Our customers assemble small runs of circuit boards and still place the parts by hand with tweezers.
We want to sell them a desktop pick-and-place machine for surface-mount parts, with two nozzles, fed from tape.

1. Volume: 200 machines a year. Works cost: 2,500 euro at most, bought parts included.
2. Boards: 1.6 mm thick, from 30 mm wide up to 280 × 400 mm. Both nozzles must reach the whole board.
3. Parts: up to 3 g and 4.5 mm high. The smallest is a 1.6 × 0.8 mm chip, to be placed within 0.2 mm.
4. Speed: the head travels at 500 mm/s in both directions. At least 1,500 parts an hour from tape.
5. Tapes loaded at once, to EIA-481: at least twenty of 8 mm, three of 12 mm, one of 16 mm and one of 24 mm, from 178 mm reels. Cover film and empty tape must be kept away from the board.
6. Nozzles: it takes the common Juki 50x series, changed by hand.
7. Supply: one 230 V socket, 240 W while running. The customer has no compressed air.
8. Space: a bench area 1,250 mm wide and 900 mm deep, under a shelf 420 mm above the bench. Reels, cables and hoses must fit within it.
9. Mass: 60 kg in all, reels included, moved by two people.
10. Operation: at the machine itself, without a computer, with programs from an SD card. An emergency stop within reach at the front cuts all motor power, and releasing it must not restart the machine.

# The design

**Where the board, the tapes and the reels go**

The bench depth settles the first question. If the board moves front to back, a 400 mm board sweeps 800 of the 900 mm, which leaves 100 for panels, drive and cables. It also shakes parts that only sit in paste. So the board stands still and a gantry carries the head over it.

The reels can't go on top. The film wheels already reach 280 mm above the bench, and a 178 mm reel over them makes 458, above the shelf. They go into a separate bin on the left, and their tapes enter the machine from that side.

The deck is 10 mm aluminium plate, 600 × 660 mm. That is 3.96 dm³, or 10.7 kg. Steel of the same thickness weighs 31 kg and would take my estimate of 48 kg to 68. Thin steel would save the mass, but it leaves no depth for the counterbores that let posts and feeder be screwed on from below.

**Keeping the bridge level and square**

Profile rails need a machined seat along their whole length. Round shafts need holding only at their ends, so I use 12 mm shafts: two along Y, 530 mm apart, and two along X.

I estimate the bridge at 3.3 kg and the head at 1.9 kg. With the head at one side, one Y shaft carries about 35 N over a free span of 567 mm. With free ends it sags 35 × 567³ / (48 × 206,000 × 1,018) = 0.63 mm. The X shafts add 0.12. The raised nozzle tip stands 5.55 mm above the screw heads on the feeder, so about 4.8 mm is left for a 4.5 mm part. With 10 mm shafts the sag doubles and only 4.0 is left.

A belt on one side only would rack the bridge. A play of 0.01 mm over a 57 mm bushing becomes 0.09 mm at the other shaft, almost half of the placing tolerance. So a belt runs on each side, and an 8 mm cross shaft lets one motor drive both.

For 5 m/s² the Y axis needs 5.2 × 5 = 26 N, plus about 10 N for seals and cable chain. The 1.9 N·m stepper gives 90 N at 500 mm/s. X needs about 18 N and has 70 N from a 1.2 N·m stepper. An 18-tooth pulley of 3 mm pitch moves 54 mm a turn, or 0.017 mm for each of 3,200 microsteps.

**Two nozzles, one lifting motor**

A motor for each nozzle would add a motor and a driver. Only one nozzle works at a time, so a single 42 mm stepper turns a rocker with a roller at each end. It pushes one slide down while a spring holds the other against its upper stop. The roller arm is 16 mm, and 69° of swing gives 16 × sin 69° = 14.9 mm of stroke. The spring force rises from 4 to nearly 11 N. The torque peaks near 37°, at 8.3 N × 12.8 mm = 0.11 N·m, against 0.2 available.

Each slide runs on a 7 mm rail and carries a 20 mm hollow-shaft stepper, so vacuum passes straight down to the nozzle.

**Twenty-eight tapes without twenty-eight feeders**

The cost aim decides the feeding. With 28 powered feeders, the whole 2,500 euro would allow only 89 euro each and nothing else. Instead the tapes lie in lanes milled in one aluminium block. A pin on the head drops into a sprocket hole, and the X axis pulls the tape forward.

The pin is lowered by an air cylinder of 6 mm bore. At 3 bar that is 8.5 N, or 5.5 N after its return spring. A solenoid would do without the compressor, but with that force over 7 mm it is heavier than the 17 g cylinder and its 20 g valve, and it gets warm. The price is a 60 W compressor in the bin and a 0.75 l receiver in the base. The compressor then runs only now and then, which suits the 240 W limit. Two guide rods take the tape's pull off the piston rod.

The film is drawn off by 29 knurled wheels on one shaft. Each wheel sits between friction discs and slips at about 2 N, so one gear motor serves every lane. With all of them slipping, the shaft needs 29 × 2 N × 19 mm = 1.1 N·m and has 1.9. Curved steel fingers turn the empty tape down through a slot in the deck, and a chute leads it out on the right.

The feeder block must return to its taught place. Two dowels 390 mm apart in two round holes would jam, because the hole spacing scatters by more than the fit allows. The rear dowel therefore stands in a slot 6.04 mm wide, which aligns the block without fixing its length.

**Making it, building it, opening it again**

At 200 a year, large tools don't pay. The housing is 1.5 mm steel, laser-cut, bent, welded and powder-coated. Posts, blocks and the head's load-bearing parts are milled from 6061, with their related bores cut together. Only two pieces are moulded: the rubber feet, and the friction discs, of which 6,000 are needed a year. Guide shafts are hardened, ground and chromed, because the balls run directly on them.

Motors, bushings, belts, chains, pumps, drivers and the 24 V, 350 W supply are bought. Leads and hoses for bridge and head leave the rear wall in one bundle, run forward in a chain on the right, cross to the bridge and reach the head through a second chain. On each board, no 5 V lead fits a 24 V socket.

Supply, drivers, pumps, valves and controller board are built on the bottom cover. The gantry is threaded together and dowelled to the deck, and only then are the X shafts locked, so that the bridge takes the true span of the Y shafts. Belts, chains and covers follow. The vacuum filters are changed behind a clear hatch, and the bin unplugs for carrying.

**Against the brief**

- Cost: not costed. A priced parts list must come before release. Drag feeding, one lifting motor, one Y motor and open-loop steppers serve it.
- Boards: met. Both nozzles cover 309 × 454 mm, and the rails close to 21 mm and open to 465.
- Part height: to be tested. About 4.8 mm is left at the worst sag, only 0.3 mm more than needed, and the tolerances from deck to nozzle can use that up. They must be added up, and the nozzles raised further if they do. Parts of 3 g: missed with the nozzle drawn. Its 0.8 mm bore holds 0.5 mm² × 0.08 N/mm² = 0.04 N, against 0.03 N of weight, too little at 5 m/s². They need a wider nozzle of the series, to be tested at full acceleration.
- Placing within 0.2 mm: to be tested. There is no camera, so a part's position in its pocket goes straight into the error. Belt, tape and nozzle errors have to be summed with it before release; past 0.2 mm, a camera is needed.
- 500 mm/s: met on motor force for both axes.
- 1,500 parts an hour: to be tested. For two parts I count 0.8 s of travel, 1.4 s of feeding and picking and 1.0 s of placing, or about 2,200 an hour.
- Tapes: the lanes are there, 22, 4, 1 and 1 of them, but a full load of reels is to be tested. The 12 mm lanes are 15 mm apart, and reels for that tape can be up to 18.4 mm wide, so some must stand a little beside their lanes. Film and empty tape both leave clear of the board.
- Nozzles: met. The holder's 6 mm bore takes the 5.95 mm stem, and a ball under an O-ring holds it until it is pulled out.
- Supply: one socket, and the machine makes its own air. The loads take 8.6 A × 24 V = 206 W, which comes to about 240 W with the supply's losses. That is right at the limit and has to be metered. A compressor start takes 11.6 A, or 278 W before losses, so the controller must first rest the axes, which isn't in the model yet.
- Space: met, at 1,084 × 800 × 366 mm before the mains lead, for which 100 mm of depth is left.
- Mass: to be weighed. My first estimate is 48 kg with reels, but the pieces may add up to about 53 kg without them, which leaves 7 kg for the reels.
- Operation: met but for the fan, with a touch screen and card slot in the front. Two relays in series cut all drives, pumps and the compressor, and they close again only on a start from the screen. The brief wants every motor off, but the cooling fan is fed from ahead of the relays and runs on, so its feed must move behind them.

Three weak spots stay open. The steppers have no encoders, so a lost step in X, Y or Z stays unnoticed until the next homing, and one in a nozzle's turn for good. The software must home before each board, and each nozzle needs a home sensor. Only the bushings' lips keep dust off the balls, so a cleaning interval has to be set. The full nozzle stroke is free only away from feeder and board, so the software must limit it elsewhere.

design.py (build123d, millimetres) builds the pieces and their assembly, and ends with product, the parts list, where each made piece names the folder of its shop programs. Its other words: bodies: what moves as one, the first standing still; joins: how the copies of a body hold; joints: a tree, each at 0 in the pose drawn; stops: copies that meet at the end of a range; couples: gears, screws, belts and cables; followers: pushed along until they touch; springs: their two ends; cables: drawn only; order: each copy with the way it comes from, and how far; show: about six seconds of the product at work; slings: cloth or cord fast to two bodies; yearly: how many are made in a year; spec: the ratings, loads, sizes and flows of such a product; drives: what moves each axis; tools: tool points with their payload. Part 1 of 5:

FILE: design.py
"""Desktop SMT pick-and-place machine: two nozzles on a belt-driven gantry, drag feeder, film peeler and reel bin."""

import math
from functools import cache

from build123d import *


UP, DOWN, LEFT, RIGHT, FRONT, BACK = (0, 0, 1), (0, 0, -1), (-1, 0, 0), (1, 0, 0), (0, -1, 0), (0, 1, 0)
CUT = Mode.SUBTRACT
PITCH = {2: 0.4, 3: 0.5, 4: 0.7, 5: 0.8, 6: 1, 8: 1.25, 10: 1.5, 12: 1.75, 16: 1, 22: 1, 33: 1.5}
CLEARANCE = {2: 2.4, 3: 3.4, 4: 4.5, 5: 5.5, 6: 6.6}
COUNTERBORE = {2: (4.4, 2.2), 3: (6.5, 3.2), 4: (8, 4.2), 5: (10, 5.2), 6: (11, 6.2)}  # diameter, depth
CLINCH = {3: (4.2, 6.3, 1.5), 4: (5.4, 7.9, 2), 5: (6.4, 8.7, 2), 6: (8.7, 11, 4)}  # hole, body, height
STANDOFF_D, SUNK_HEAD, LEAD_IN, PRESS, GLUE_GAP, BEARING_PRESS = 4.2, 6.7, 0.4, 0.02, 0.03, 0.01  # the head: ISO 10642 M3

# Housing: x from the middle, y from the deck's front edge, z from the bench
WIDTH, DEPTH, DECK_Z, DECK_T = 600, 660, 175, 10
HALF, RIM_Z, BASE_Z = WIDTH / 2, DECK_Z - DECK_T, 18
WALL, THIN, SIDE_FLANGE, END_FLANGE = 1.5, 1.2, 32, 24
SLOPE, NOSE_Y, NOSE_Z, LIP_Y, LIP_Z = 37, -76, 61, -63, 47
BROW_Y = NOSE_Y + (RIM_Z - NOSE_Z) * math.tan(math.radians(SLOPE))
OVERLAY_T, SCREEN_W, SCREEN_H, SCREEN_V = 0.5, 154, 86, 66.5  # v: up the sloped face from its nose
CARD_X, CARD_V, STOP_X, STOP_V, STOP_HOLE, STOP_TRAVEL = 112, 70, 201, 73, 22.3, 4
SWITCH_Y, SWITCH_Z, SWITCH_HOLE = -6, 90, (22, 30)
CHUTE_X, CHUTE_Y0, CHUTE_Y1, CHUTE_Z, CHUTE_T, CHUTE_BORDER = -140, 42, 522, 89, 1, 18
FOOT_SIDE, FOOT_H, FOOT_WEB, SLEEVE_L = 110, BASE_Z - WALL, 7, 6  # the screw squeezes the web to its sleeve's length
FEET = [(x, y) for x in (-235, 235) for y in (-2, 595)]
DECK_SCREWS = [(s * x, y) for s in (-1, 1) for x, y in ((288, 13), (276, 552), (150, 647))]
COVER_SCREWS = [(s * 282, y) for s in (-1, 1) for y in (90, 300, 510)] + [(0, -49), (0, 646)]

# Electrics and air in the base
SUPPLY_AT, DRIVERS_AT, BOARD_AT, BOARD_SIZE, BOARD_T, BOARD_LIFT = (197, 408), [(195, 100), (195, 205)], (0, 150), (190, 130), 1.6, 10
SUPPLY_HOLES = [(x, y) for x in (-25, 25) for y in (-75, 75)]
DRIVER_HOLES, PUMP_HOLES = [(-56, 0), (56, 0)], [(0, -24), (0, 24)]
BOARD_HOLES = [(x, y) for x in (-89, 0, 89) for y in (-59, 59)] + [(-63, -1), (85, -5)]
PUMPS_AT = [(-222, y) for y in (300, 375, 450)]
CHUTE_LEGS = [(CHUTE_X - 12, y) for y in (CHUTE_Y0 + 30, CHUTE_Y1 - 30)]
VALVE_BRACKET_AT, VALVE_BRACKET_T, VALVES_X = (18, 590), 2, (-23, 23)
VALVE_BRACKET_HOLES, VALVE_HOLES = [(-30, 14), (30, 14)], [(-6, 18), (6, 30)]
RECEIVER_AT, RECEIVER_HOLES, RECEIVER_PORTS_Y, RECEIVER_TOP = (-213, 150), [(x, y) for x in (-44, 44) for y in (-60, 60)], (55, 75), 90
INLET_AT, INLET_HOLE, EARTH_AT, COVER_EARTH_AT, FAN_AT, FAN_PITCH = (190, 62), (28, 40), (150, 45), (150, 560), (-190, 95), 50
CHUTE_EARTH_AT, DECK_EARTH_AT, DECK_EARTH_DEPTH = (490, 120), (150, 600), 6
BUNDLE_AT, BIG_GROMMET, SMALL_GROMMET, AIR_INLET_AT = (240, 125), 32, 18, (-85, 62)
PANEL_SOCKETS = {"Y motor": (-272, 130, 4), "Peeler": (-242, 130, 3), "Compressor": (-120, 62, 2)}  # GX16: x, z, poles; no plug fits another's socket
HATCH_AT, HATCH_OPENING, HATCH_BORDER, HATCH_T = (18, 105), (140, 82), 14, 2
HATCH_SCREWS = [(HATCH_AT[0] + x * (HATCH_OPENING[0] + HATCH_BORDER) / 2, HATCH_AT[1] + z * (HATCH_OPENING[1] + HATCH_BORDER) / 2) for x in (-1, 1) for z in (-1, 1)]
# Poles, length, width, height with its plug. No 5 V lead fits a 24 V socket of its board: the 5 V sensors and the laser take JST PH, and only the stop button has five poles
XH_SOCKETS = {"Two-pole socket": (2, 7.4, 5.8, 10), "Three-pole socket": (3, 9.9, 5.8, 10), "Four-pole socket": (4, 12.4, 5.8, 10), "Five-pole socket": (5, 14.9, 5.8, 10), "Six-pole socket": (6, 17.4, 5.8, 10)}
PH_SOCKETS = {"Small two-pole socket": (2, 5.9, 4.5, 8), "Small three-pole socket": (3, 7.9, 4.5, 8)}
SOCKET_KINDS = {**XH_SOCKETS, **PH_SOCKETS, "Power socket": (2, 7.9, 8.5, 16.5), "Head socket": (20, 33.2, 8.9, 16), "Supply terminal": (2, 10.2, 11.2, 18)}  # JST VH, IDC, screw terminal
# Sockets on the controller board: x, y, turn, kind
SOCKETS = {"supply": (72, 55, 180, "Supply terminal"), "head": (35, 54, 0, "Head socket"), "compressor": (-75, 57, 0, "Power socket"),
           "X power": (85, -40, 90, "Power socket"), "Y power": (85, 10, 90, "Power socket"), "X steps": (85, -22, 90, "Four-pole socket"), "Y steps": (85, 30, 90, "Four-pole socket"),
           "screen": (-20, -57, 0, "Four-pole socket"), "card": (25, -57, 0, "Six-pole socket"), "stop": (60, -57, 0, "Five-pole socket"), "Y home": (10, 57, 0, "Three-pole socket"),
           "pressure 1": (-12, 57, 0, "Small three-pole socket"), "pressure 2": (-25, 57, 0, "Small three-pole socket"), "valve 1": (-38, 57, 0, "Two-pole socket"), "valve 2": (-50, 57, 0, "Two-pole socket"),
           **{name: (-87, 42 - 16 * k, 90, "Two-pole socket") for k, name in enumerate(("fan", "peeler", "pump 3", "pump 2", "pump 1"))}}

# Y axis
SHAFT_D, Y_SHAFT_X, Y_SHAFT_Z, Y_DRIVE_Z, DRIVE_D = 12, 265, 230, 213, 8
GROUND_UNDER = 0.02  # with their chrome, guide shafts and board rods are g6, for LM ball bushings
GROUND_SHAFT_D = SHAFT_D - GROUND_UNDER
POST_W, POST_T, POST_H, POST_STEP, POST_STEP_H = 28, 25, 69, 11, 23
POST_Y = (25.5, 617.5)
POST_SCREWS_X, POST_CLAMPS_Y, POST_CLAMP_Z, TRAY_SCREWS = (-15, 4), (-6.5, 6.5), 65, [(-5, 30), (9, 27)]  # x outward from the shaft, z from the deck
POST_DOWELS = [(-21, 8), (10, -8)]
BELT_PITCH, BELT_W, BELT_T, TOOTH_W, TOOTH_H = 3, 9, 1.2, 2, 1.2  # HTD 3M: the belt's back, and the room for a tooth
PULLEY_D, BIG_PULLEY_D = 16.4, 56.5  # HTD 3M with 18 and 60 teeth, over the teeth
PULLEY_BELT, PULLEY_SCREW, PULLEY_L = 8, 18.5, 22.5  # from the pulley's boss
Y_PULLEY_X = Y_SHAFT_X + POST_W / 2
Y_BELT_X = Y_PULLEY_X + PULLEY_BELT
Y_MOTOR_X, Y_BRACKET_T, COUPLING_X, COUPLING_L, FLAT = -335, 4, -302.5, 25, 0.5
Y_BRACKET_SCREWS = [(-290, POST_Y[1] - 21), (-290, POST_Y[1] + 21)]
BUSH_D, LONG_BUSH, SHORT_BUSH, CIRCLIP_T, BUFFER_D = 21, 57, 30, 1, 24  # LM12LUU, LM12UU, DIN 472
Y_BUFFER, X_BUFFERS, BUFFER_BORE = 3, (25, 6), 11.6
TRAY_Z, TRAY_X0, TRAY_X1 = 226, 296, 336

# Bridge: y from the end blocks' front faces, z from the Y shafts
BRIDGE_Y, BLOCK_L, BLOCK_IN, BLOCK_OUT, BLOCK_NARROW, BLOCK_LOW, BLOCK_TOP = 104, 62, 14, 28, 15, -18, 42
X_SHAFTS_Y, X_SHAFT_Z, X_SHAFT_L = (12, 44), 25, 548
X_BELT_Y, X_BELT_Z, X_MOTOR_X, PLATE_T, MOTOR_PLATE_TOP = 38, 58, 271.5, 6, 91
PLATE_SCREWS, BLUE_SCREWS_Y, BLUE_SCREW_Z = [(-7, 24), (8, 24)], (18, 51), 37
BLUE_LOW, BLUE_TOP, BLUE_R, BLUE_BACK = 16, 87, 14, 61
IDLER_POST_L, IDLER_FOOT_D, IDLER_FOOT_T, IDLER_TRAVEL, IDLER_PLATE_TOP = 17, 22, 4, 2.5, 69
Y_BELT_Z = Y_DRIVE_Z - Y_SHAFT_Z + PULLEY_D / 2  # the toothed side of the upper run
BELT_SLOT_X, BELT_WAY_H, POCKET_WALL, Y_CLAMP_T, Y_CLAMP_TEETH, Y_CLAMPS_Y, DIMPLE = 16.5, 2.5, 5, 7.2, 7, (18, 44), 2
Y_CLAMP_W, Y_CLAMP_L = 2 * (Y_BELT_X - Y_SHAFT_X - BELT_SLOT_X), Y_CLAMP_TEETH * BELT_PITCH + 1
Y_JACK_Z, Y_CLAMP_TRAVEL = -4.3, 2  # the tension and lock screws, from the belt's toothed side
X_TRAY_Z, X_TRAY_W, CHAIN_BRACKET_T, CHAIN_BRACKET_SCREWS = 15.5, 35, 2, (268, 288)
Y_CHAIN_X, Y_CHAIN, Y_LOOP_Y, Y_CHAIN_ENDS = 315.5, (35, 20, 20), 106, (614, 160)  # chain: width, height, pitch
X_CHAIN_Y, X_CHAIN, X_LOOP_X, X_CHAIN_ENDS = 87.5, (25, 16, 17), -230, (220, -140)
CHAIN_WALL, CHAIN_SCREW = 2, 8
CHAIN_LEADS = [(7, 3, -2.6), (4, -3.5, 3.1), (4, -8, 7.4), (4, -12.5, -8.3)]  # head cable and three hoses: diameter, lanes in the Y and the X chain

# Head: x from between the nozzles, y from the head plate's front, z from the X shafts
HEAD_X, HEAD_Y, HEAD_LEFT, HEAD_RIGHT, HEAD_PLATE_T = -118, 88, -29, 37, 8
HEAD_MID = (HEAD_LEFT + HEAD_RIGHT) / 2
HEAD_FRONT, HEAD_BACK, HEAD_LOW, HEAD_TOP, HEAD_STEP, HOOD_R = -45, 77.5, -19, 111, 100, 21
CARRIAGE_LOW, CARRIAGE_TOP, SHELF_Z = -17, 14, 83
HEAD_SHAFTS_Y, HEAD_BELT_Y = [y + BRIDGE_Y - HEAD_Y for y in X_SHAFTS_Y], X_BELT_Y + BRIDGE_Y - HEAD_Y
SADDLE_Z, SADDLE_Y = X_BELT_Z - X_SHAFT_Z - PULLEY_D / 2 - BELT_T, (41, 72)
X_CLAMP_T, X_CLAMP_TEETH, X_CLAMP_HOLES = 4, 10, [(-9, -8.5), (9, -8.5)]  # both screws stand in front of the belt, clear of the head board
X_CLAMP_L = X_CLAMP_TEETH * BELT_PITCH + 1
X_CLAMPS_X = [HEAD_MID + s * (X_CLAMP_L / 2 + 1) for s in (-1, 1)]
X_CLAMP_SCREWS = [(x + a, HEAD_BELT_Y + b) for x in X_CLAMPS_X for a, b in X_CLAMP_HOLES]
GUARD_T, GUARD_Z, GUARD_SCREWS = 1, 45, [(HEAD_MID + s * 20, 67.5) for s in (-1, 1)]
DRAG_VALVE_AT, DRAG_VALVE_HOLES, DRAG_VALVE_PORTS = (2, 17.5), [(3, -4), (11, -4)], [(-14, 2.5), (-5, 2.5)]
HEAD_PLATE_SCREWS, CHEEK_SCREWS, BACK_SCREWS = [(-20, 9), (20, 9), (0, -10)], [(16.5, -11), (74, 9)], [(x, z) for x in (-14, 14) for z in (-13, 9)]
HOOD_SCREWS_X, HOOD_HOLE, COVER_FOOT_SCREWS, VENT_PITCH = (-18, 26), 5.3, [(19, 91), (19, 110)], 11.7
NOZZLE_X, NOZZLE_Y, NOZZLE_Z, NOZZLE_TIP, Z_STROKE = 10.5, -23, -2, -46.7, 15  # z: the nozzle motor's face, and the tip from there
SEALS, SEAL_GROOVE = {"Shaft seal": (5, -13), "Nozzle seal": (6, -17.6)}, (0.8, 1.3)  # bore and z of each; depth and width for a 1 mm cord
ROCKER_Z, ROCKER_ARM, ROLLER_D, ROCKER_SWING, Z_SENSOR_Z = 78, 16, 7, 69, 104
RAIL_Z, RAIL_L, RAIL_SCREWS_Z, RUNNER_L, RUNNER_H = -9, 55, (-4, 41), 30.8, 8  # MGN7H
RUNNER_Z = RAIL_Z + Z_STROKE + RUNNER_L / 2
RUNNER_HOLES = [(x, RUNNER_Z + z) for x in (-6, 6) for z in (-6.5, 6.5)]
SLIDE_T, SLIDE_SHELF_T, SPRING_X, SPRING_Y, EAR_Z, EAR_T = 4, 3, 24.5, -3.5, 30, 5
DRAG_X, DRAG_Y, DRAG_Z, DRAG_STROKE, DRAG_SCREWS_Z, PIN_HOLDER_Z, PIN_HOLDER = -42, -17.75, -14, 7, (18, 28), -48, 11
DRAG_GUIDES_Y, GUIDE_ROD, GUIDE_BUSH = (-4, 7), (4, 60), (8, 23)  # diameter, length; LM4LUU
LASER_AT, SENSOR_GROMMET_Z = (24, 14), 30
PIN_SENSOR_Z = 24  # its switching point lies level with the magnet of the raised piston
X_HOME_AT = (-22, IDLER_PLATE_TOP - X_SHAFT_Z + 5.5)  # it looks down on the idler plate, and passes 1.5 above it
HEAD_BOARD_Z, HEAD_BOARD_SIZE, HEAD_BOARD_HOLES, HEAD_BOARD_LIFT = 57, (54, 44), [(x, z) for x in (-22.5, 22.5) for z in (-17, 16)], 6
HEAD_SOCKETS = {"cable": (0, 15, 0, "Head socket"), "Z motor": (-18, 5, 0, "Four-pole socket"), "R1 motor": (-4, 5, 0, "Four-pole socket"), "R2 motor": (10, 5, 0, "Four-pole socket"), "laser": (21.5, 5, 0, "Small two-pole socket"),
                "valve": (-19, -4, 0, "Two-pole socket"), "pin": (-8, -4, 0, "Three-pole socket"), "X home": (4, -4, 0, "Three-pole socket"), "Z middle": (20, -4, 0, "Small three-pole socket")}  # all above the belt guard
MOTOR_57, MOTOR_42, MOTOR_20 = 47.14, 31, 16  # NEMA 23, 17 and 8 hole squares

# Feeder: x from the drag pin, y from the block's front, z from the deck
FEEDER_X, FEEDER_Y, FEEDER_L, FEEDER_H, LANE_DEPTH, LANE_PITCH, FIRST_LANE = -160, 30, 470, 24, 1.5, 15, 27.5
LANES = [(FIRST_LANE + i * LANE_PITCH, 8 if i < 22 else 12) for i in range(26)] + [(420, 16), (444, 24)]  # middle, tape width
STRIP_SCREWS_Y = [12] + [FIRST_LANE + (i + 0.5) * LANE_PITCH for i in (4, 9, 14, 20)] + [463]
SPRING_STRIP_X, EXIT_STRIP_X, SPRING_STRIP_T, STRIP_T = -17.5, 23.5, 0.15, 0.8
FINGER_ROOT, FINGER_BEND, FINGER_TIP, FINGER_FREE, PIN_ROOM = -13, -11.5, -2.5, 6, (-1.5, 5.5)  # the fingers are bent 6 degrees further than they sit
CURVE_X, CURVE_R, CURVE_ANGLE, EXIT_DROP = 28, 25, 75, 1  # the exit strip turns the empty tape down
# EIA-481 tape, cover up and fed along +x, has its sprocket holes at the back, 1.75 from the edge, and its pockets 1.25 in front of its middle
HOLE_EDGE, POCKET_Y, POCKET_MARGIN, POCKET_DEPTHS = 1.75, -1.25, 3.4, {8: 2.5, 12: 5.5, 16: 5.5, 24: 5.5}  # for parts to 5 high
FEEDER_SCREWS_Y, FEEDER_DOWELS_Y, TAPE_SLOT_X, TAPE_SLOT_W = (12, 235, 458), (40, 430), -109, 16
DOWEL_SLOT_W, DOWEL_SLOT_PLAY = 6.04, 1  # the front dowel places the block; the rear one stands in a slot of the deck, free along y each way, and only aligns it
PAPER_T, EMBOSSED_T, PICK_X, LOADED, EMBOSSED = 0.45, 0.25, 6, 10, 2  # the lanes that are loaded; the last of them with embossed tape

# Board holder: z from the deck
RAIL_X0, RAIL_X1, RAIL_H, LEDGE, WORK_T, WORK_L = -118, 198, 20, 2, 1.6, 100
DATUM_X, MOVING_X0, RELIEF_D = -112, -102, 3  # the corner that every board is pushed into; the moving rail's end, clear of the empty tape
STRIP_Y, FIXED_Y, FIXED_BACK, MOVING_Y, MOVING_BACK, CLAMP_BAR_Y, CLAMP_BAR_T = 2, 26, 49, 138, 156, 173, 12
RODS_X, ROD_Z, ROD_D, ROD_POST_Y, ROD_POST_T, ROD_POST_H = (-53, -6.5, 87, 136), 11, 6, 585, 14, 21
GROUND_ROD_D = ROD_D - GROUND_UNDER
FIXED_SCREWS_X, FIXED_SCREW_Y, STRIP_SCREWS_X, SPARE_HOLE_X, STRIP_SCREW_Z = (-74, 48.5, 171), 38, (-94, 23), 146, 11
IC_POCKETS, IC_PITCH = 8, 23.2
CLAMP_GUIDES_X, CLAMP_GUIDE_HOLE, CLAMP_BAR_ENDS = (-30, 112), 5.2, (-65, 148)
CLAMP_SET, CLAMP_GIVE = 1, 1  # how far the board has pushed the rail back, and how much further it goes: half the ledge
RAIL_BUSH = (12, 35)  # LM6LUU
RAIL_BUSH_Y = CLAMP_BAR_Y - CLAMP_GIVE - RAIL_BUSH[1]
CLAMP_BACK = CLAMP_BAR_Y + CLAMP_BAR_T + CLAMP_SET  # under the guide screws' heads
SUPPORTS_Y, SUPPORT_W, SUPPORT_H, SUPPORT_PINS_X = (92, 237), 16, 11, (-29, 27, 73, 112)

# Peeler: x and z from its shaft, y from the front plate's face
PEELER_X, PEELER_Y, PEELER_Z, PEELER_T, PEELER_L = -359, 38, 261, 3, 492
LEVERS, WHEEL_D, WHEEL_W, PINCH_D, PINCH_W, PEELER_SHAFT_D, PEELER_FLAT = 29, 38, 13, 16, 7, 16, 7.2
WHEELS_Y = [FEEDER_Y + FIRST_LANE - PEELER_Y + i * LANE_PITCH for i in range(LEVERS)]
DISC_T = LANE_PITCH - WHEEL_W
DISCS_Y = [y - WHEEL_W / 2 - DISC_T for y in WHEELS_Y] + [WHEELS_Y[-1] + WHEEL_W / 2]
LEVER_TILT, LEVER_ARM, LEVER_W, LEVER_TOP, LEVER_LOW, PIVOT_D = 17.5, 37, 14, 12, 3, 4
LEVER_SPRING_X, SEAT_D, LEVER_SEAT, BAR_SEAT, END_RIB = -13.5, 8, 2.5, 9, 6
BAR_TAIL, BAR_LOW, BAR_TOP, RIB_TOP, BAR_SCREW_Z = -20, -20, -5, 5, -10.5  # about the levers' pivot
LEVER_SWING = math.degrees(math.asin(LEVER_LOW / math.hypot(BAR_TAIL, BAR_TOP)) + math.atan(BAR_TOP / BAR_TAIL))
PINCH_Z = (WHEEL_D + PINCH_D) / 2
PIVOT_X, PIVOT_Z = -LEVER_ARM * math.cos(math.radians(LEVER_TILT)), PINCH_Z + LEVER_ARM * math.sin(math.radians(LEVER_TILT))
TAPE_ROD, FILM_ROD, TIE_ROD_D, GUIDE_TILT, GUIDE_SCREWS_Y = (16, -70), (44, -55.5), 10, 62, (60, 245, 430)
STRIPPER_T, STRIPPER_GAP, STRIPPER_SCREWS_Y = 0.8, 0.3, (42, 162, 297, 417)
PEELER_MOTOR, PEELER_MOTOR_PCD, PEELER_PULLEY_Y = (-13, -58), 31, PEELER_L - 2
PEELER_FOOT_X, PEELER_FOOT_L, PEELER_FOOT_SCREWS = (59, 91), 17, [(65, 10.5), (82.5, 10.5)]  # a screw on each side of the Y belt

# Reel bin: x from the reels' axis, y from the front face, z from the bench
BIN_X, BIN_Y, BIN_L, BIN_RIGHT, BIN_FLOOR, BIN_SKIRT, BIN_EDGE = -615, 30, 645, 105, 25, 11, 163
REEL_D, REEL_CORE, REEL_ROD_X, REEL_ROD_Z, HANDLE_Z, HANDLE_STUDS = 178, 170, 71, 60, 181, (-35, 35)
REEL_Z = REEL_ROD_Z + math.sqrt(((REEL_D + TIE_ROD_D) / 2) ** 2 - REEL_ROD_X**2)
BIN_FEET = [(x, y) for x in (-78, 86) for y in (20, BIN_L - 20)]
HOOD_Y, HOOD_BACK, HOOD_TOP, HOOD_TOE, HOOD_BROW = 465, 636, 200, (-131.5, 98), 166  # the hood begins behind the last lane's reel
HOOD_SHOULDER = (-71, HOOD_TOP)
EDGE_SCREWS_Y, FLOOR_SCREWS_Y, HOOD_SCREWS_Y, UPPER_SCREW_Z, LOWER_SCREW_Z = (26, 140, 245), (300, 470, 620), (480, 520, 600), 155, 41
GAUGE_AT, OUTLET_AT, COCK_AT, BIN_LEAD_AT = (68, 490), (71, 562), (76, 600), (610, 80)
COMPRESSOR_AT, COMPRESSOR_HOLES, COMPRESSOR_PORTS_Y = (5, 548), [(x, y) for x in (-48, 48) for y in (-60, 60)], (-39, -25, -11)

# Datums of the sub-assemblies
HOME = Location()
DECK = Pos(0, 0, DECK_Z)
PANEL = Pos(0, NOSE_Y, NOSE_Z) * Rot(90 - SLOPE, 0, 0)
BRIDGE = Pos(0, BRIDGE_Y, Y_SHAFT_Z)
HEAD = Pos(HEAD_X, HEAD_Y, Y_SHAFT_Z + X_SHAFT_Z)
FEEDER = Pos(FEEDER_X, FEEDER_Y, DECK_Z)
PEELER = Pos(PEELER_X, PEELER_Y, PEELER_Z)
PIVOT = Pos(PIVOT_X, 0, PIVOT_Z) * Rot(0, LEVER_TILT, 0)
BIN = Pos(BIN_X, BIN_Y, 0)
SIDES = (-1, 1)


# ---------------------------------------------------------------- features


def at(x, y, z, way=UP):
    """A place on a face; way points out of the metal."""
    return Plane((x, y, z), z_dir=way).location


def axis(x, y, z, way):
    """A place on a level shaft that runs along way, with the shaft's flat (+y) upward."""
    return Plane((x, y, z), x_dir=Vector(UP).cross(Vector(way)), z_dir=way).location


def square(pitch):
    return [(x * pitch / 2, y * pitch / 2) for x in SIDES for y in SIDES]


def block(x0, x1, y0, y1, z0, z1, mode=Mode.ADD):
    with Locations(((x0 + x1) / 2, (y0 + y1) / 2, (z0 + z1) / 2)):
        Box(abs(x1 - x0), abs(y1 - y0), abs(z1 - z0), mode=mode)


def boss(places, d, height, mode=Mode.ADD):
    with Locations(*places):
        Cylinder(d / 2, height, align=(Align.CENTER, Align.CENTER, Align.MIN), mode=mode)


def drill(places, d, depth):
    with Locations(*places):
        Cylinder(d / 2, depth, align=(Align.CENTER, Align.CENTER, Align.MAX), mode=CUT)


def seat(places, d, depth):
    """A reamed or bored fit with its lead-in."""
    drill(places, d, depth)
    with Locations(*places):
        Cone(d / 2 - LEAD_IN, d / 2 + LEAD_IN, 2 * LEAD_IN, align=(Align.CENTER, Align.CENTER, Align.MAX), mode=CUT)


def tap(places, size, depth):
    """A blind thread; its core hole goes two pitches further."""
    drill(places, size, depth)
    drill(places, size - PITCH[size], depth + 2 * PITCH[size])


def counterbore(places, size, depth):
    drill(places, CLEARANCE[size], depth)
    drill(places, *COUNTERBORE[size])


def countersink(places, d):
    """A 90-degree cone, d across at the face."""
    with Locations(*places):
        Cone(1, d / 2, d / 2 - 1, align=(Align.CENTER, Align.CENTER, Align.MAX), mode=CUT)


def outline(*corners):
    """A sketch through corners (u, v) or (u, v, radius)."""
    with BuildSketch(mode=Mode.PRIVATE) as sketch:
        with BuildLine():
            Polyline(*[c[:2] for c in corners], close=True)
        make_face()
        for u, v, radius in (c for c in corners if len(c) > 2):
            fillet(sketch.vertices().sort_by_distance((u, v, 0))[0], radius)
    return sketch.sketch


def plate(u0, u1, v0, v1, radius=2):
    return outline((u0, v0, radius), (u1, v0, radius), (u1, v1, radius), (u0, v1, radius))


def slot(a, b, width):
    with BuildSketch(mode=Mode.PRIVATE) as sketch:
        SlotCenterPoint(((a[0] + b[0]) / 2, (a[1] + b[1]) / 2), b, width)
    return sketch.sketch


def row(sketch, offsets):
    """Copies of a sketch at each (u, v)."""
    return Sketch([Pos(u, v) * face for u, v in offsets for face in sketch.faces()])


def folded(path, t, radius=None):
    """The section of a bent sheet that lies to the left of path; the inside radius is t unless given."""
    points = [Vector(*p) for p in path]
    normals = [Vector(a.Y - b.Y, b.X - a.X).normalized() for a, b in zip(points, points[1:])]
    middle = [p + (m + n) * (t / 2 / (1 + m.dot(n))) for p, m, n in zip(points, normals[:1] + normals, normals + normals[-1:])]
    radii = radius if isinstance(radius, list) else [radius or t] * (len(path) - 2)
    with BuildSketch(mode=Mode.PRIVATE) as sketch:
        with BuildLine():
            FilletPolyline(*middle, radius=[r + t / 2 for r in radii])
        trace(line_width=t)
    return sketch.sketch


def along_x(sketch, x0, x1, mode=Mode.ADD):
    extrude(Plane.YZ.offset(min(x0, x1)) * sketch, abs(x1 - x0), dir=RIGHT, mode=mode)


def along_y(sketch, y0, y1, mode=Mode.ADD):
    extrude(Plane.XZ.offset(-min(y0, y1)) * sketch, abs(y1 - y0), dir=BACK, mode=mode)


def along_z(sketch, z0, z1, mode=Mode.ADD):
    extrude(Plane.XY.offset(min(z0, z1)) * sketch, abs(z1 - z0), dir=UP, mode=mode)


def turned(*profile, mode=Mode.ADD):
    """A solid of revolution about z through (diameter, z)."""
    revolve(Plane.XZ * outline(*[(d / 2, z) for d, z in profile]), Axis.Z, mode=mode)


def bar(d, length, edge=LEAD_IN):
    """Round bar from z = 0 with chamfered ends."""
    turned((0, 0), (d - 2 * edge, 0), (d, edge), (d, length - edge), (d - 2 * edge, length), (0, length))


def tooth_places(count):
    return [(k - (count - 1) / 2) * BELT_PITCH for k in range(count)]


def hexagon(flats):
    return outline(*[(flats / math.sqrt(3) * math.cos(k * math.pi / 3), flats / math.sqrt(3) * math.sin(k * math.pi / 3)) for k in range(6)])


def spot(place):
    """The origin of a place, as x, y, z."""
    return tuple(place.position)


# ---------------------------------------------------------------- housing

SCREEN_STUDS = [(x * 88, SCREEN_V + v * 42) for x in SIDES for v in SIDES]
CARD_STUDS = [(CARD_X + x * 11, CARD_V) for x in SIDES]
FAN_STUDS = [(FAN_AT[0] + x, FAN_AT[1] + z) for x, z in square(FAN_PITCH)]
COVER_STUDS = ([(x + a, y + b) for x, y in DRIVERS_AT for a, b in DRIVER_HOLES] + [(x + a, y + b) for x, y in PUMPS_AT for a, b in PUMP_HOLES]
               + [(VALVE_BRACKET_AT[0] + a, VALVE_BRACKET_AT[1] + b) for a, b in VALVE_BRACKET_HOLES] + [(RECEIVER_AT[0] + a, RECEIVER_AT[1] + b) for a, b in RECEIVER_HOLES])


def panel_openings(z0, z1):
    """Screen, card slot and stop button, in the plane of the sloped face."""
    return [(plate(-SCREEN_W / 2 - 0.3, SCREEN_W / 2 + 0.3, SCREEN_V - SCREEN_H / 2 - 0.3, SCREEN_V + SCREEN_H / 2 + 0.3, 0.5), z0, z1),
            (slot((CARD_X, CARD_V - 13), (CARD_X, CARD_V + 13), 3), z0, z1),
            (Pos(STOP_X, STOP_V) * Sketch([Face(Wire.make_circle(STOP_HOLE / 2))]), z0, z1)]


def flange_nuts(keep):
    """Holes for the clinch nuts in those flanges that keep(x, y) picks."""
    for size, z, points in ((5, RIM_Z, DECK_SCREWS), (4, BASE_Z + WALL, COVER_SCREWS)):
        drill([at(x, y, z) for x, y in points if keep(x, y)], CLINCH[size][0], WALL)


def make_front_panel():
    with BuildPart() as part:
        path = [(END_FLANGE, RIM_Z), (BROW_Y, RIM_Z), (NOSE_Y, NOSE_Z), (LIP_Y, LIP_Z), (LIP_Y, BASE_Z), (LIP_Y + END_FLANGE, BASE_Z)]
        along_x(folded(path, WALL), WALL - HALF, HALF - WALL)
        for opening, z0, z1 in panel_openings(-WALL, 0):
            extrude(PANEL * Pos(0, 0, z0) * opening, z1 - z0, dir=Plane(PANEL).z_dir, mode=CUT)
        drill([PANEL * Pos(x, v) for x, v in SCREEN_STUDS + CARD_STUDS], 3, WALL)
        flange_nuts(lambda x, y: y < END_FLANGE)
    return part.part


def make_overlay():
    with BuildPart() as part:
        along_z(plate(1.5 - HALF, HALF - 1.5, 3, 128), 0, OVERLAY_T)
        for opening, z0, z1 in panel_openings(0, OVERLAY_T):
            along_z(opening, z0, z1, CUT)
    return part.part


def side_wall(side, top_from):
    """A side of the housing with its two inward flanges; the upper one starts at top_from."""
    x, inner = side * HALF, side * (HALF - SIDE_FLANGE)
    along_x(outline((BROW_Y, RIM_Z, 3), (NOSE_Y, NOSE_Z, 3), (LIP_Y, LIP_Z), (LIP_Y, BASE_Z, 3), (DEPTH, BASE_Z, 3), (DEPTH, RIM_Z, 3)), x, x - side * WALL)
    for z, inward, start in ((RIM_Z, -1, top_from), (BASE_Z, 1, LIP_Y + END_FLANGE + 2)):
        end = DEPTH - END_FLANGE - 2
        block(x, inner, start - 2, end + 2, z, z + inward * 4.5, CUT)
        along_y(folded([(x, z + inward * 4.5), (x, z), (inner, z)][:: -side * inward], WALL), start, end)
    flange_nuts(lambda a, y: a * side > 0 and END_FLANGE < y < DEPTH - END_FLANGE)


def make_left_wall():
    with BuildPart() as part:
        side_wall(-1, END_FLANGE + 2)
    return part.part


def make_right_wall():
    with BuildPart() as part:
        side_wall(1, CHUTE_Y1 + 8)
        block(HALF - WALL, HALF, CHUTE_Y0 - 0.3, CHUTE_Y1 + 0.3, CHUTE_Z, RIM_Z, CUT)
        w, h = SWITCH_HOLE
        block(HALF - WALL, HALF, SWITCH_Y - w / 2, SWITCH_Y + w / 2, SWITCH_Z - h / 2, SWITCH_Z + h / 2, CUT)
    return part.part


def make_rear_wall():
    with BuildPart() as part:
        along_x(folded([(DEPTH - END_FLANGE, BASE_Z), (DEPTH, BASE_Z), (DEPTH, RIM_Z), (DEPTH - END_FLANGE, RIM_Z)], WALL), WALL - HALF, HALF - WALL)
        (x, z), (w, h) = INLET_AT, INLET_HOLE
        block(x - w / 2, x + w / 2, DEPTH - WALL, DEPTH, z - h / 2, z + h / 2, CUT)
        (x, z), (w, h) = HATCH_AT, HATCH_OPENING
        along_y(plate(x - w / 2, x + w / 2, z - h / 2, z + h / 2, 6), DEPTH - WALL, DEPTH, CUT)
        for d, points in ((BIG_GROMMET, [BUNDLE_AT]), (16.3, [s[:2] for s in PANEL_SOCKETS.values()]), (12.5, [AIR_INLET_AT]), (CLINCH[3][0], HATCH_SCREWS), (3, FAN_STUDS), (4, [EARTH_AT])):
            drill([at(x, DEPTH, z, BACK) for x, z in points], d, WALL)
        x, z = FAN_AT
        for k in range(-3, 4):
            reach = math.sqrt(26**2 - (7 * k) ** 2)
            along_y(slot((x - reach, z + 7 * k), (x + reach, z + 7 * k), 4), DEPTH - WALL, DEPTH, CUT)
        flange_nuts(lambda x, y: y > DEPTH - END_FLANGE)
    return part.part


def make_service_hatch():
    """The vacuum filters are seen through it, and changed behind it."""
    with BuildPart() as part:
        w, h = (v / 2 + HATCH_BORDER for v in HATCH_OPENING)
        along_y(plate(-w, w, -h, h, 6), 0, HATCH_T)
        drill([at(x - HATCH_AT[0], 0, z - HATCH_AT[1], FRONT) for x, z in HATCH_SCREWS], 4, HATCH_T)
    return part.part


def make_bottom_cover():
    with BuildPart() as part:
        along_z(plate(5 - HALF, HALF - 5, LIP_Y + 5, DEPTH - 5, 5), -WALL, 0)
        for d, points in ((CLEARANCE[4], COVER_SCREWS + [(SUPPLY_AT[0] + x, SUPPLY_AT[1] + y) for x, y in SUPPLY_HOLES]), (CLINCH[6][0], FEET),
                          (CLEARANCE[3], CHUTE_LEGS), (3, COVER_STUDS), (4, [COVER_EARTH_AT]), (12, [RECEIVER_AT]), (STANDOFF_D, [(BOARD_AT[0] + x, BOARD_AT[1] + y) for x, y in BOARD_HOLES])):
            drill([at(x, y, 0) for x, y in points], d, WALL)
        along_z(row(slot((0, 0), (0, 50), 4), [(-65 + 10 * k, 0) for k in range(14)]), -WALL, 0, CUT)  # air inlet
    return part.part


def make_foot():
    with BuildPart() as part:
        along_z(plate(-FOOT_SIDE / 2, FOOT_SIDE / 2, -FOOT_SIDE / 2, FOOT_SIDE / 2, 9), 0, FOOT_H)
        cells = [(21 * x, 21 * y) for x in range(-2, 3) for y in range(-2, 3) if x or y]
        along_z(row(plate(-8, 8, -8, 8, 4), cells), 5, FOOT_H, CUT)  # cored from above to an even wall
        drill([at(0, 0, 0, DOWN)], 8.7, FOOT_H)
        drill([at(0, 0, 0, DOWN)], 14, FOOT_H - FOOT_WEB)
    return part.part


def make_tape_chute():
    with BuildPart() as part:
        top = RIM_Z - 2
        along_x(folded([(CHUTE_Y0, top), (CHUTE_Y0, CHUTE_Z), (CHUTE_Y1, CHUTE_Z), (CHUTE_Y1, top)], CHUTE_T), CHUTE_X, HALF)
    return part.part


def make_chute_end():
    with BuildPart() as part:
        along_y(folded([(CHUTE_X - 20, BASE_Z), (CHUTE_X, BASE_Z), (CHUTE_X, RIM_Z - 2)], CHUTE_T), CHUTE_Y0, CHUTE_Y1)
        along_x(plate(CHUTE_Y0 + 60, CHUTE_Y1 - 60, 0, CHUTE_Z - 6, 8), CHUTE_X - 21, CHUTE_X, CUT)
        drill([at(x, y, BASE_Z + CHUTE_T) for x, y in CHUTE_LEGS], CLINCH[3][0], CHUTE_T)
        drill([at(CHUTE_X, *CHUTE_EARTH_AT, RIGHT)], 4, CHUTE_T)
    return part.part


def make_chute_frame():
    with BuildPart() as part:
        along_x(plate(CHUTE_Y0 - CHUTE_BORDER, CHUTE_Y1 + CHUTE_BORDER, CHUTE_Z - CHUTE_BORDER, RIM_Z), 0, CHUTE_T)
        along_x(plate(CHUTE_Y0 + CHUTE_T, CHUTE_Y1 - CHUTE_T, CHUTE_Z + CHUTE_T, RIM_Z + 9, 1), 0, CHUTE_T, CUT)
    return part.part


def make_valve_bracket():
    with BuildPart() as part:
        along_x(folded([(0, 40), (0, 0), (24, 0)], VALVE_BRACKET_T), -42, 42)
        drill([at(x, y, VALVE_BRACKET_T) for x, y in VALVE_BRACKET_HOLES], CLEARANCE[3], VALVE_BRACKET_T)
        drill([at(x + a, 0, z, FRONT) for x in VALVES_X for a, z in VALVE_HOLES], CLINCH[3][0], VALVE_BRACKET_T)
    return part.part


def circuit_board(size, holes):
    along_z(plate(-size[0] / 2, size[0] / 2, -size[1] / 2, size[1] / 2), 0, BOARD_T)
    drill([at(x, y, BOARD_T) for x, y in holes], 3.2, BOARD_T)


def make_controller_board():
    with BuildPart() as part:
        circuit_board(BOARD_SIZE, BOARD_HOLES)
        power = [Pos(x, y, BOARD_T) * Rot(0, 0, turn) for x, y, turn, kind in SOCKETS.values() if kind == "Power socket"]
        drill([place * Pos(s * 3.96 / 2, 0) for place in power for s in SIDES], 1.7, BOARD_T)  # JST VH pins
    return part.part


def make_head_board():
    with BuildPart() as part:
        circuit_board(HEAD_BOARD_SIZE, HEAD_BOARD_HOLES)
    return part.part


# ---------------------------------------------------------------- deck and Y axis

POST_SCREWS = [(s * (Y_SHAFT_X + x), y) for s in SIDES for y in POST_Y for x in POST_SCREWS_X]
DOWEL_SLOT = [(FEEDER_X, FEEDER_Y + FEEDER_DOWELS_Y[1] + s * DOWEL_SLOT_PLAY) for s in SIDES]
DECK_DOWELS = [(6, [(FEEDER_X, FEEDER_Y + FEEDER_DOWELS_Y[0])]), (4, [(s * (Y_SHAFT_X + a), y + s * b) for s in SIDES for y in POST_Y for a, b in POST_DOWELS])]
ROD_POST_SCREWS = [(x + s * 7.5, ROD_POST_Y) for x in RODS_X for s in SIDES]
PEELER_SCREWS = [(PEELER_X + x, PEELER_Y + y0 + y) for y0 in (0, PEELER_L) for x, y in PEELER_FOOT_SCREWS]
DECK_THREADS = [(3, ROD_POST_SCREWS), (4, PEELER_SCREWS + [(x, FIXED_SCREW_Y) for x in FIXED_SCREWS_X]), (5, Y_BRACKET_SCREWS)]


def make_deck():
    with BuildPart() as part:
        along_z(plate(-HALF, HALF, 0, DEPTH, 3), -DECK_T, 0)
        along_z(plate(TAPE_SLOT_X - TAPE_SLOT_W / 2, TAPE_SLOT_X + TAPE_SLOT_W / 2, CHUTE_Y0 + 4, FEEDER_Y + FEEDER_L - 4, 5.5), -DECK_T, 0, CUT)  # empty tape drops into the chute
        counterbore([at(x, y, 0) for x, y in DECK_SCREWS], 5, DECK_T)
        counterbore([at(x, y, -DECK_T, DOWN) for x, y in POST_SCREWS], 6, DECK_T)
        counterbore([at(FEEDER_X, FEEDER_Y + y, -DECK_T, DOWN) for y in FEEDER_SCREWS_Y], 5, DECK_T)
        tap([at(*DECK_EARTH_AT, -DECK_T, DOWN)], 4, DECK_EARTH_DEPTH)
        for d, points in DECK_DOWELS:
            seat([at(x, y, 0) for x, y in points], d, DECK_T)
        along_z(slot(*DOWEL_SLOT, DOWEL_SLOT_W), -DECK_T, 0, CUT)
        chamfer(part.edges(Select.LAST).group_by(Axis.Z)[-1], LEAD_IN)
        for size, points in DECK_THREADS:
            drill([at(x, y, 0) for x, y in points], size, DECK_T)
    return part.part


def y_post():
    """A slit clamp for the Y shaft over one bore for two flanged F688 bearings; +x is the outer side."""
    w, t, shaft_z, drive_z = POST_W / 2, POST_T / 2, Y_SHAFT_Z - DECK_Z, Y_DRIVE_Z - DECK_Z
    along_y(outline((-w - POST_STEP, 0), (w, 0), (w, POST_H), (-w, POST_H), (-w, POST_STEP_H, 5.5), (-w - POST_STEP, POST_STEP_H)), -t, t)
    seat([at(0, -t, shaft_z, FRONT), at(0, t, shaft_z, BACK)], SHAFT_D, t)
    block(-0.5, 0.5, -t, t, shaft_z, POST_H, CUT)
    sides = [at(w, 0, drive_z, RIGHT), at(-w, 0, drive_z, LEFT)]
    seat(sides, 18.6, 1.1)  # room for the flanges
    seat([side * Pos(0, 0, -1.1) for side in sides], 16 - BEARING_PRESS, w)
    clamps = [at(-w, y, POST_CLAMP_Z, LEFT) for y in POST_CLAMPS_Y]
    drill(clamps, 3, POST_W)
    drill(clamps, CLEARANCE[3], w)
    drill(clamps, 6, 3.2)
    tap([at(x, 0, 0, DOWN) for x in POST_SCREWS_X], 6, 14)
    seat([at(x, y, 0, DOWN) for x, y in POST_DOWELS], 4 - PRESS, 7)


def make_left_post():
    with BuildPart() as part:
        y_post()
    return part.part


def make_right_post():
    with BuildPart() as part:
        y_post()
        tap([at(x, s * POST_T / 2, z, (0, s, 0)) for x, z in TRAY_SCREWS for s in SIDES], 4, 5.7)
        tap([at(-POST_W / 2, 0, Y_SHAFT_Z - DECK_Z, LEFT)], 3, 5.5)  # Y home sensor
    return part.part


def make_y_shaft():
    with BuildPart() as part:
        bar(GROUND_SHAFT_D, POST_Y[1] - POST_Y[0] + POST_T, 0.8)
    return part.part


def make_x_shaft():
    with BuildPart() as part:
        bar(GROUND_SHAFT_D, X_SHAFT_L, 0.8)
    return part.part


CROSS_SHAFT_X = COUPLING_X - 11


def make_cross_shaft():
    with BuildPart() as part:
        length = Y_PULLEY_X + PULLEY_L - CROSS_SHAFT_X
        bar(DRIVE_D, length)
        for z0, z1 in ((0, 22), (length - 10, length)):
            block(-5, 5, DRIVE_D / 2 - FLAT, 5, z0, z1, CUT)
    return part.part


def make_idler_stub():
    with BuildPart() as part:
        length = POST_W + PULLEY_L
        turned((0, -2.5), (9.7, -2.5), (10.5, -2.1), (10.5, 0), (DRIVE_D, 0), (DRIVE_D, length - LEAD_IN), (DRIVE_D - 2 * LEAD_IN, length), (0, length))
        block(-5, 5, DRIVE_D / 2 - FLAT, 5, length - 10, length, CUT)
    return part.part


def make_y_motor_bracket():
    with BuildPart() as part:
        z = Y_DRIVE_Z - DECK_Z
        along_y(folded([(0, POST_H - 1), (0, 0), (-Y_PULLEY_X - 2 - Y_MOTOR_X, 0)], Y_BRACKET_T), -29, 29)
        drill([at(0, 0, z, LEFT)], 38.4, Y_BRACKET_T)  # NEMA 23 face
        drill([at(0, a, z + b, LEFT) for a, b in square(MOTOR_57)], 4, Y_BRACKET_T)
        drill([at(x - Y_MOTOR_X, y - POST_Y[1], Y_BRACKET_T) for x, y in Y_BRACKET_SCREWS], CLEARANCE[5], Y_BRACKET_T)
    return part.part


def make_y_chain_tray():
    with BuildPart() as part:
        y0, y1, top, edge = POST_Y[0] - POST_T / 2, POST_Y[1] + POST_T / 2, TRAY_Z + WALL, TRAY_X1 - 4
        along_x(folded([(y1 + WALL, 196), (y1 + WALL, top), (y0 - WALL, top), (y0 - WALL, 196)], WALL), 252, edge)
        ears = outline((TRAY_X0, top), (TRAY_X0, 222), (279, 222), (271, 213), (252, 213, 3), (252, 196, 3), (309, 196, 5), (edge, 221), (edge, top))
        along_y(ears, y0 - WALL, y1 + WALL, Mode.INTERSECT)
        along_y(folded([(edge - 4, TRAY_Z), (TRAY_X1, TRAY_Z), (TRAY_X1, TRAY_Z + 12)], WALL), y0 + 6, y1 - 6)
        drill([at(Y_SHAFT_X + x, y, DECK_Z + z, way) for x, z in TRAY_SCREWS for y, way in ((y0, BACK), (y1, FRONT))], CLEARANCE[4], WALL)
        drill([at(Y_CHAIN_X + s * 8, Y_CHAIN_ENDS[0] - CHAIN_SCREW, top) for s in SIDES], CLINCH[3][0], WALL)
    return part.part


# ---------------------------------------------------------------- bridge


def bush_bore(a, b, length):
    """A bore for ball bushings between the places a and b, with a DIN 472 groove at each end of them."""
    span = (a.position - b.position).length
    seat([a, b], BUSH_D, span / 2)
    drill([place * Pos(0, 0, (length - span) / 2 + CIRCLIP_T + 0.1) for place in (a, b)], BUSH_D + 1, CIRCLIP_T + 0.1)

def end_block(s, upper):
    """s: the side, 1 on the right; upper: how far the part under the cover reaches outward."""
    lug = [(s * upper, 14), (s * BLOCK_OUT, 14)] if upper < BLOCK_OUT else []
    along_y(outline((-s * BLOCK_IN, BLOCK_LOW), (-s * BLOCK_IN, BLOCK_TOP), (s * upper, BLOCK_TOP), *lug, (s * BLOCK_OUT, BLOCK_LOW)), 0, BLOCK_L)
    bush_bore(at(0, 0, 0, FRONT), at(0, BLOCK_L, 0, BACK), LONG_BUSH)
    roof = Y_BELT_Z + BELT_T
    block(s * BELT_SLOT_X, s * BLOCK_OUT, 0, BLOCK_L, roof - BELT_WAY_H, roof, CUT)
    along_x(plate(POCKET_WALL, BLOCK_L - POCKET_WALL, Y_BELT_Z - Y_CLAMP_T - 0.05, roof, 2.1), s * BELT_SLOT_X, s * BLOCK_OUT, CUT)  # the belt clamps slide here
    inward, outward = (-s, 0, 0), (s, 0, 0)
    seat([at(-s * BLOCK_IN, y, X_SHAFT_Z, inward) for y in X_SHAFTS_Y], SHAFT_D, BLOCK_IN + upper)
    drill([at(-s * 2, y, BLOCK_TOP) for y in X_SHAFTS_Y], 5, BLOCK_TOP - X_SHAFT_Z)
    drill([at(s * (Y_BELT_X - Y_SHAFT_X), y, Y_BELT_Z + Y_JACK_Z, way) for y, way in ((0, FRONT), (BLOCK_L, BACK))], 3, POCKET_WALL + 1)
    tap([at(s * BELT_SLOT_X, y, Y_BELT_Z + Y_JACK_Z, outward) for y in Y_CLAMPS_Y], 3, 6.5)
    tap([at(s * x, BLOCK_L, z, BACK) for x, z in PLATE_SCREWS], 4, 8)
    tap([at(-s * BLOCK_IN, BLUE_SCREWS_Y[0], BLUE_SCREW_Z, inward)] + [at(s * upper, y, BLUE_SCREW_Z, outward) for y in BLUE_SCREWS_Y], 3, 6)


def make_left_block():
    with BuildPart() as part:
        end_block(-1, BLOCK_NARROW)
    return part.part


def make_right_block():
    with BuildPart() as part:
        end_block(1, BLOCK_OUT)
    return part.part


def make_y_belt_clamp():
    """One under each end of a belt. A screw in the block's end face pushes it inward to tension the belt, and a screw through its slot locks it."""
    with BuildPart() as part:
        half = Y_CLAMP_W / 2
        block(-half, half, -Y_CLAMP_L / 2, Y_CLAMP_L / 2, -Y_CLAMP_T, 0)
        with Locations(*[(0, y) for y in tooth_places(Y_CLAMP_TEETH)]):
            block(-half, half, -TOOTH_W / 2, TOOTH_W / 2, -TOOTH_H, 0, CUT)
        drill([at(0, s * Y_CLAMP_L / 2, Y_JACK_Z, (0, s, 0)) for s in SIDES], 3.2, DIMPLE)
        along_x(slot((-Y_CLAMP_TRAVEL, Y_JACK_Z), (Y_CLAMP_TRAVEL, Y_JACK_Z), CLEARANCE[3]), -half, half, CUT)
    return part.part


def make_x_motor_plate():
    with BuildPart() as part:
        x = X_MOTOR_X - Y_SHAFT_X
        along_y(outline((-BLOCK_IN, BLUE_LOW), (BLOCK_OUT, BLUE_LOW), (x + 28.5, 29), (x + 28.5, MOTOR_PLATE_TOP), (x - 28.5, MOTOR_PLATE_TOP), (x - 28.5, 29)), 0, PLATE_T)
        seat([at(x, PLATE_T, X_BELT_Z, BACK)], 38.2, PLATE_T)  # NEMA 23 face
        drill([at(x + a, PLATE_T, X_BELT_Z + b, BACK) for a, b in square(MOTOR_57)], 4, PLATE_T)
        drill([at(a, PLATE_T, z, BACK) for a, z in PLATE_SCREWS], CLEARANCE[4], PLATE_T)
        tap([at(a - Y_SHAFT_X, PLATE_T / 2, MOTOR_PLATE_TOP) for a in CHAIN_BRACKET_SCREWS], 3, 7)
    return part.part


def make_idler_plate():
    with BuildPart() as part:
        along_y(plate(-BLOCK_NARROW, BLOCK_IN, BLUE_LOW, IDLER_PLATE_TOP), 0, PLATE_T)
        along_y(slot((-IDLER_TRAVEL, X_BELT_Z), (IDLER_TRAVEL, X_BELT_Z), CLEARANCE[5]), 0, PLATE_T, CUT)
        drill([at(BLOCK_IN, PLATE_T / 2, X_BELT_Z, RIGHT)], 3, BLOCK_IN)  # a screw tensions the X belt, and backs the idler against its pull
        drill([at(-x, PLATE_T, z, BACK) for x, z in PLATE_SCREWS], CLEARANCE[4], PLATE_T)
    return part.part


def make_idler_post():
    with BuildPart() as part:
        neck, end = IDLER_POST_L - IDLER_FOOT_T, IDLER_POST_L
        turned((0, 0), (12 - 2 * LEAD_IN, 0), (12, LEAD_IN), (12, neck - 2), (16, neck), (IDLER_FOOT_D, neck), (IDLER_FOOT_D, end - LEAD_IN), (IDLER_FOOT_D - 2 * LEAD_IN, end), (0, end))
        drill([at(0, 0, IDLER_POST_L)], 5, IDLER_POST_L)
    return part.part


def blue_wrap(x0, x1):
    along_x(folded([(BLUE_BACK, BLUE_TOP), (-THIN, BLUE_TOP), (-THIN, BLUE_LOW)], THIN, BLUE_R), x0, x1)


def make_left_cover():
    with BuildPart() as part:
        blue_wrap(-BLOCK_NARROW, BLOCK_IN)
    return part.part


def make_right_cover():
    with BuildPart() as part:
        blue_wrap(-BLOCK_IN, BLOCK_OUT)
    return part.part


def make_inner_cover_side():
    with BuildPart() as part:
        along_x(outline((-THIN, BLUE_LOW), (3.5, BLUE_LOW), (3.5, 32.5, 1), (30, 32.5, 2), (30, 72, 2), (BLUE_BACK, 72), (BLUE_BACK, BLUE_TOP), (-THIN, BLUE_TOP, BLUE_R + THIN)), 0, THIN)
        drill([at(0, BLUE_SCREWS_Y[0], BLUE_SCREW_Z, LEFT)], CLEARANCE[3], THIN)
    return part.part


def make_outer_cover_side():
    with BuildPart() as part:
        along_x(outline((-THIN, BLUE_LOW), (BLUE_BACK, BLUE_LOW, 2), (BLUE_BACK, BLUE_TOP), (-THIN, BLUE_TOP, BLUE_R + THIN)), 0, THIN)
        drill([at(0, y, BLUE_SCREW_Z, LEFT) for y in BLUE_SCREWS_Y], CLEARANCE[3], THIN)
    return part.part


def make_x_chain_tray():
    with BuildPart() as part:
        y = BLOCK_L + PLATE_T
        along_x(folded([(y, 29), (y, X_TRAY_Z), (y + X_TRAY_W, X_TRAY_Z), (y + X_TRAY_W, 25)], WALL), -Y_PULLEY_X, Y_PULLEY_X)
        for s in SIDES:  # the lip stops short of the screws
            block(s * 240, s * Y_PULLEY_X, y + X_TRAY_W - 5, y + X_TRAY_W, X_TRAY_Z, 25, CUT)
        drill([at(s * (Y_SHAFT_X + x), y, z, FRONT) for s in SIDES for x, z in PLATE_SCREWS], CLEARANCE[4], WALL)
        drill([at(X_CHAIN_ENDS[0] - CHAIN_SCREW, X_CHAIN_Y + s * 6, X_TRAY_Z + WALL) for s in SIDES], CLINCH[3][0], WALL)
    return part.part


def make_y_chain_bracket():
    with BuildPart() as part:
        y, x0, x1 = BLOCK_L + PLATE_T / 2, CHAIN_BRACKET_SCREWS[0] - 6, Y_CHAIN_X + Y_CHAIN[0] / 2
        along_z(outline((x0, y - 6, 2), (TRAY_X0, y - 6, 4), (TRAY_X0, 26, 2), (x1, 26, 2), (x1, y + 6, 2), (x0, y + 6, 2)), 0, CHAIN_BRACKET_T)
        drill([at(x, y, CHAIN_BRACKET_T) for x in CHAIN_BRACKET_SCREWS], CLEARANCE[3], CHAIN_BRACKET_T)
        drill([at(Y_CHAIN_X + s * 8, Y_CHAIN_ENDS[1] - BRIDGE_Y - CHAIN_SCREW, CHAIN_BRACKET_T) for s in SIDES], CLINCH[3][0], CHAIN_BRACKET_T)
    return part.part


# ---------------------------------------------------------------- head


def make_carriage():
    with BuildPart() as part:
        block(HEAD_LEFT, HEAD_RIGHT, HEAD_PLATE_T, HEAD_BACK, CARRIAGE_LOW, CARRIAGE_TOP)
        block(HEAD_LEFT, HEAD_RIGHT, *SADDLE_Y, CARRIAGE_TOP, SADDLE_Z)
        for y in HEAD_SHAFTS_Y:
            bush_bore(at(HEAD_LEFT, y, 0, LEFT), at(HEAD_RIGHT, y, 0, RIGHT), 2 * SHORT_BUSH)
        tap([at(x, HEAD_PLATE_T, z, FRONT) for x, z in HEAD_PLATE_SCREWS], 4, 7.5)
        tap([at(x, y, z, way) for y, z in CHEEK_SCREWS for x, way in ((HEAD_LEFT, LEFT), (HEAD_RIGHT, RIGHT))], 3, 6)
        tap([at(x, HEAD_BACK, z, BACK) for x, z in BACK_SCREWS], 3, 6)
        tap([at(x, y, SADDLE_Z) for x, y in X_CLAMP_SCREWS + GUARD_SCREWS], 3, 8)
        tap([at(DRAG_VALVE_AT[0] + x, DRAG_VALVE_AT[1] + y, CARRIAGE_TOP) for x, y in DRAG_VALVE_HOLES], 3, 7.5)
        tap([at(*LASER_AT, CARRIAGE_LOW, DOWN)], 4, 7)
    return part.part
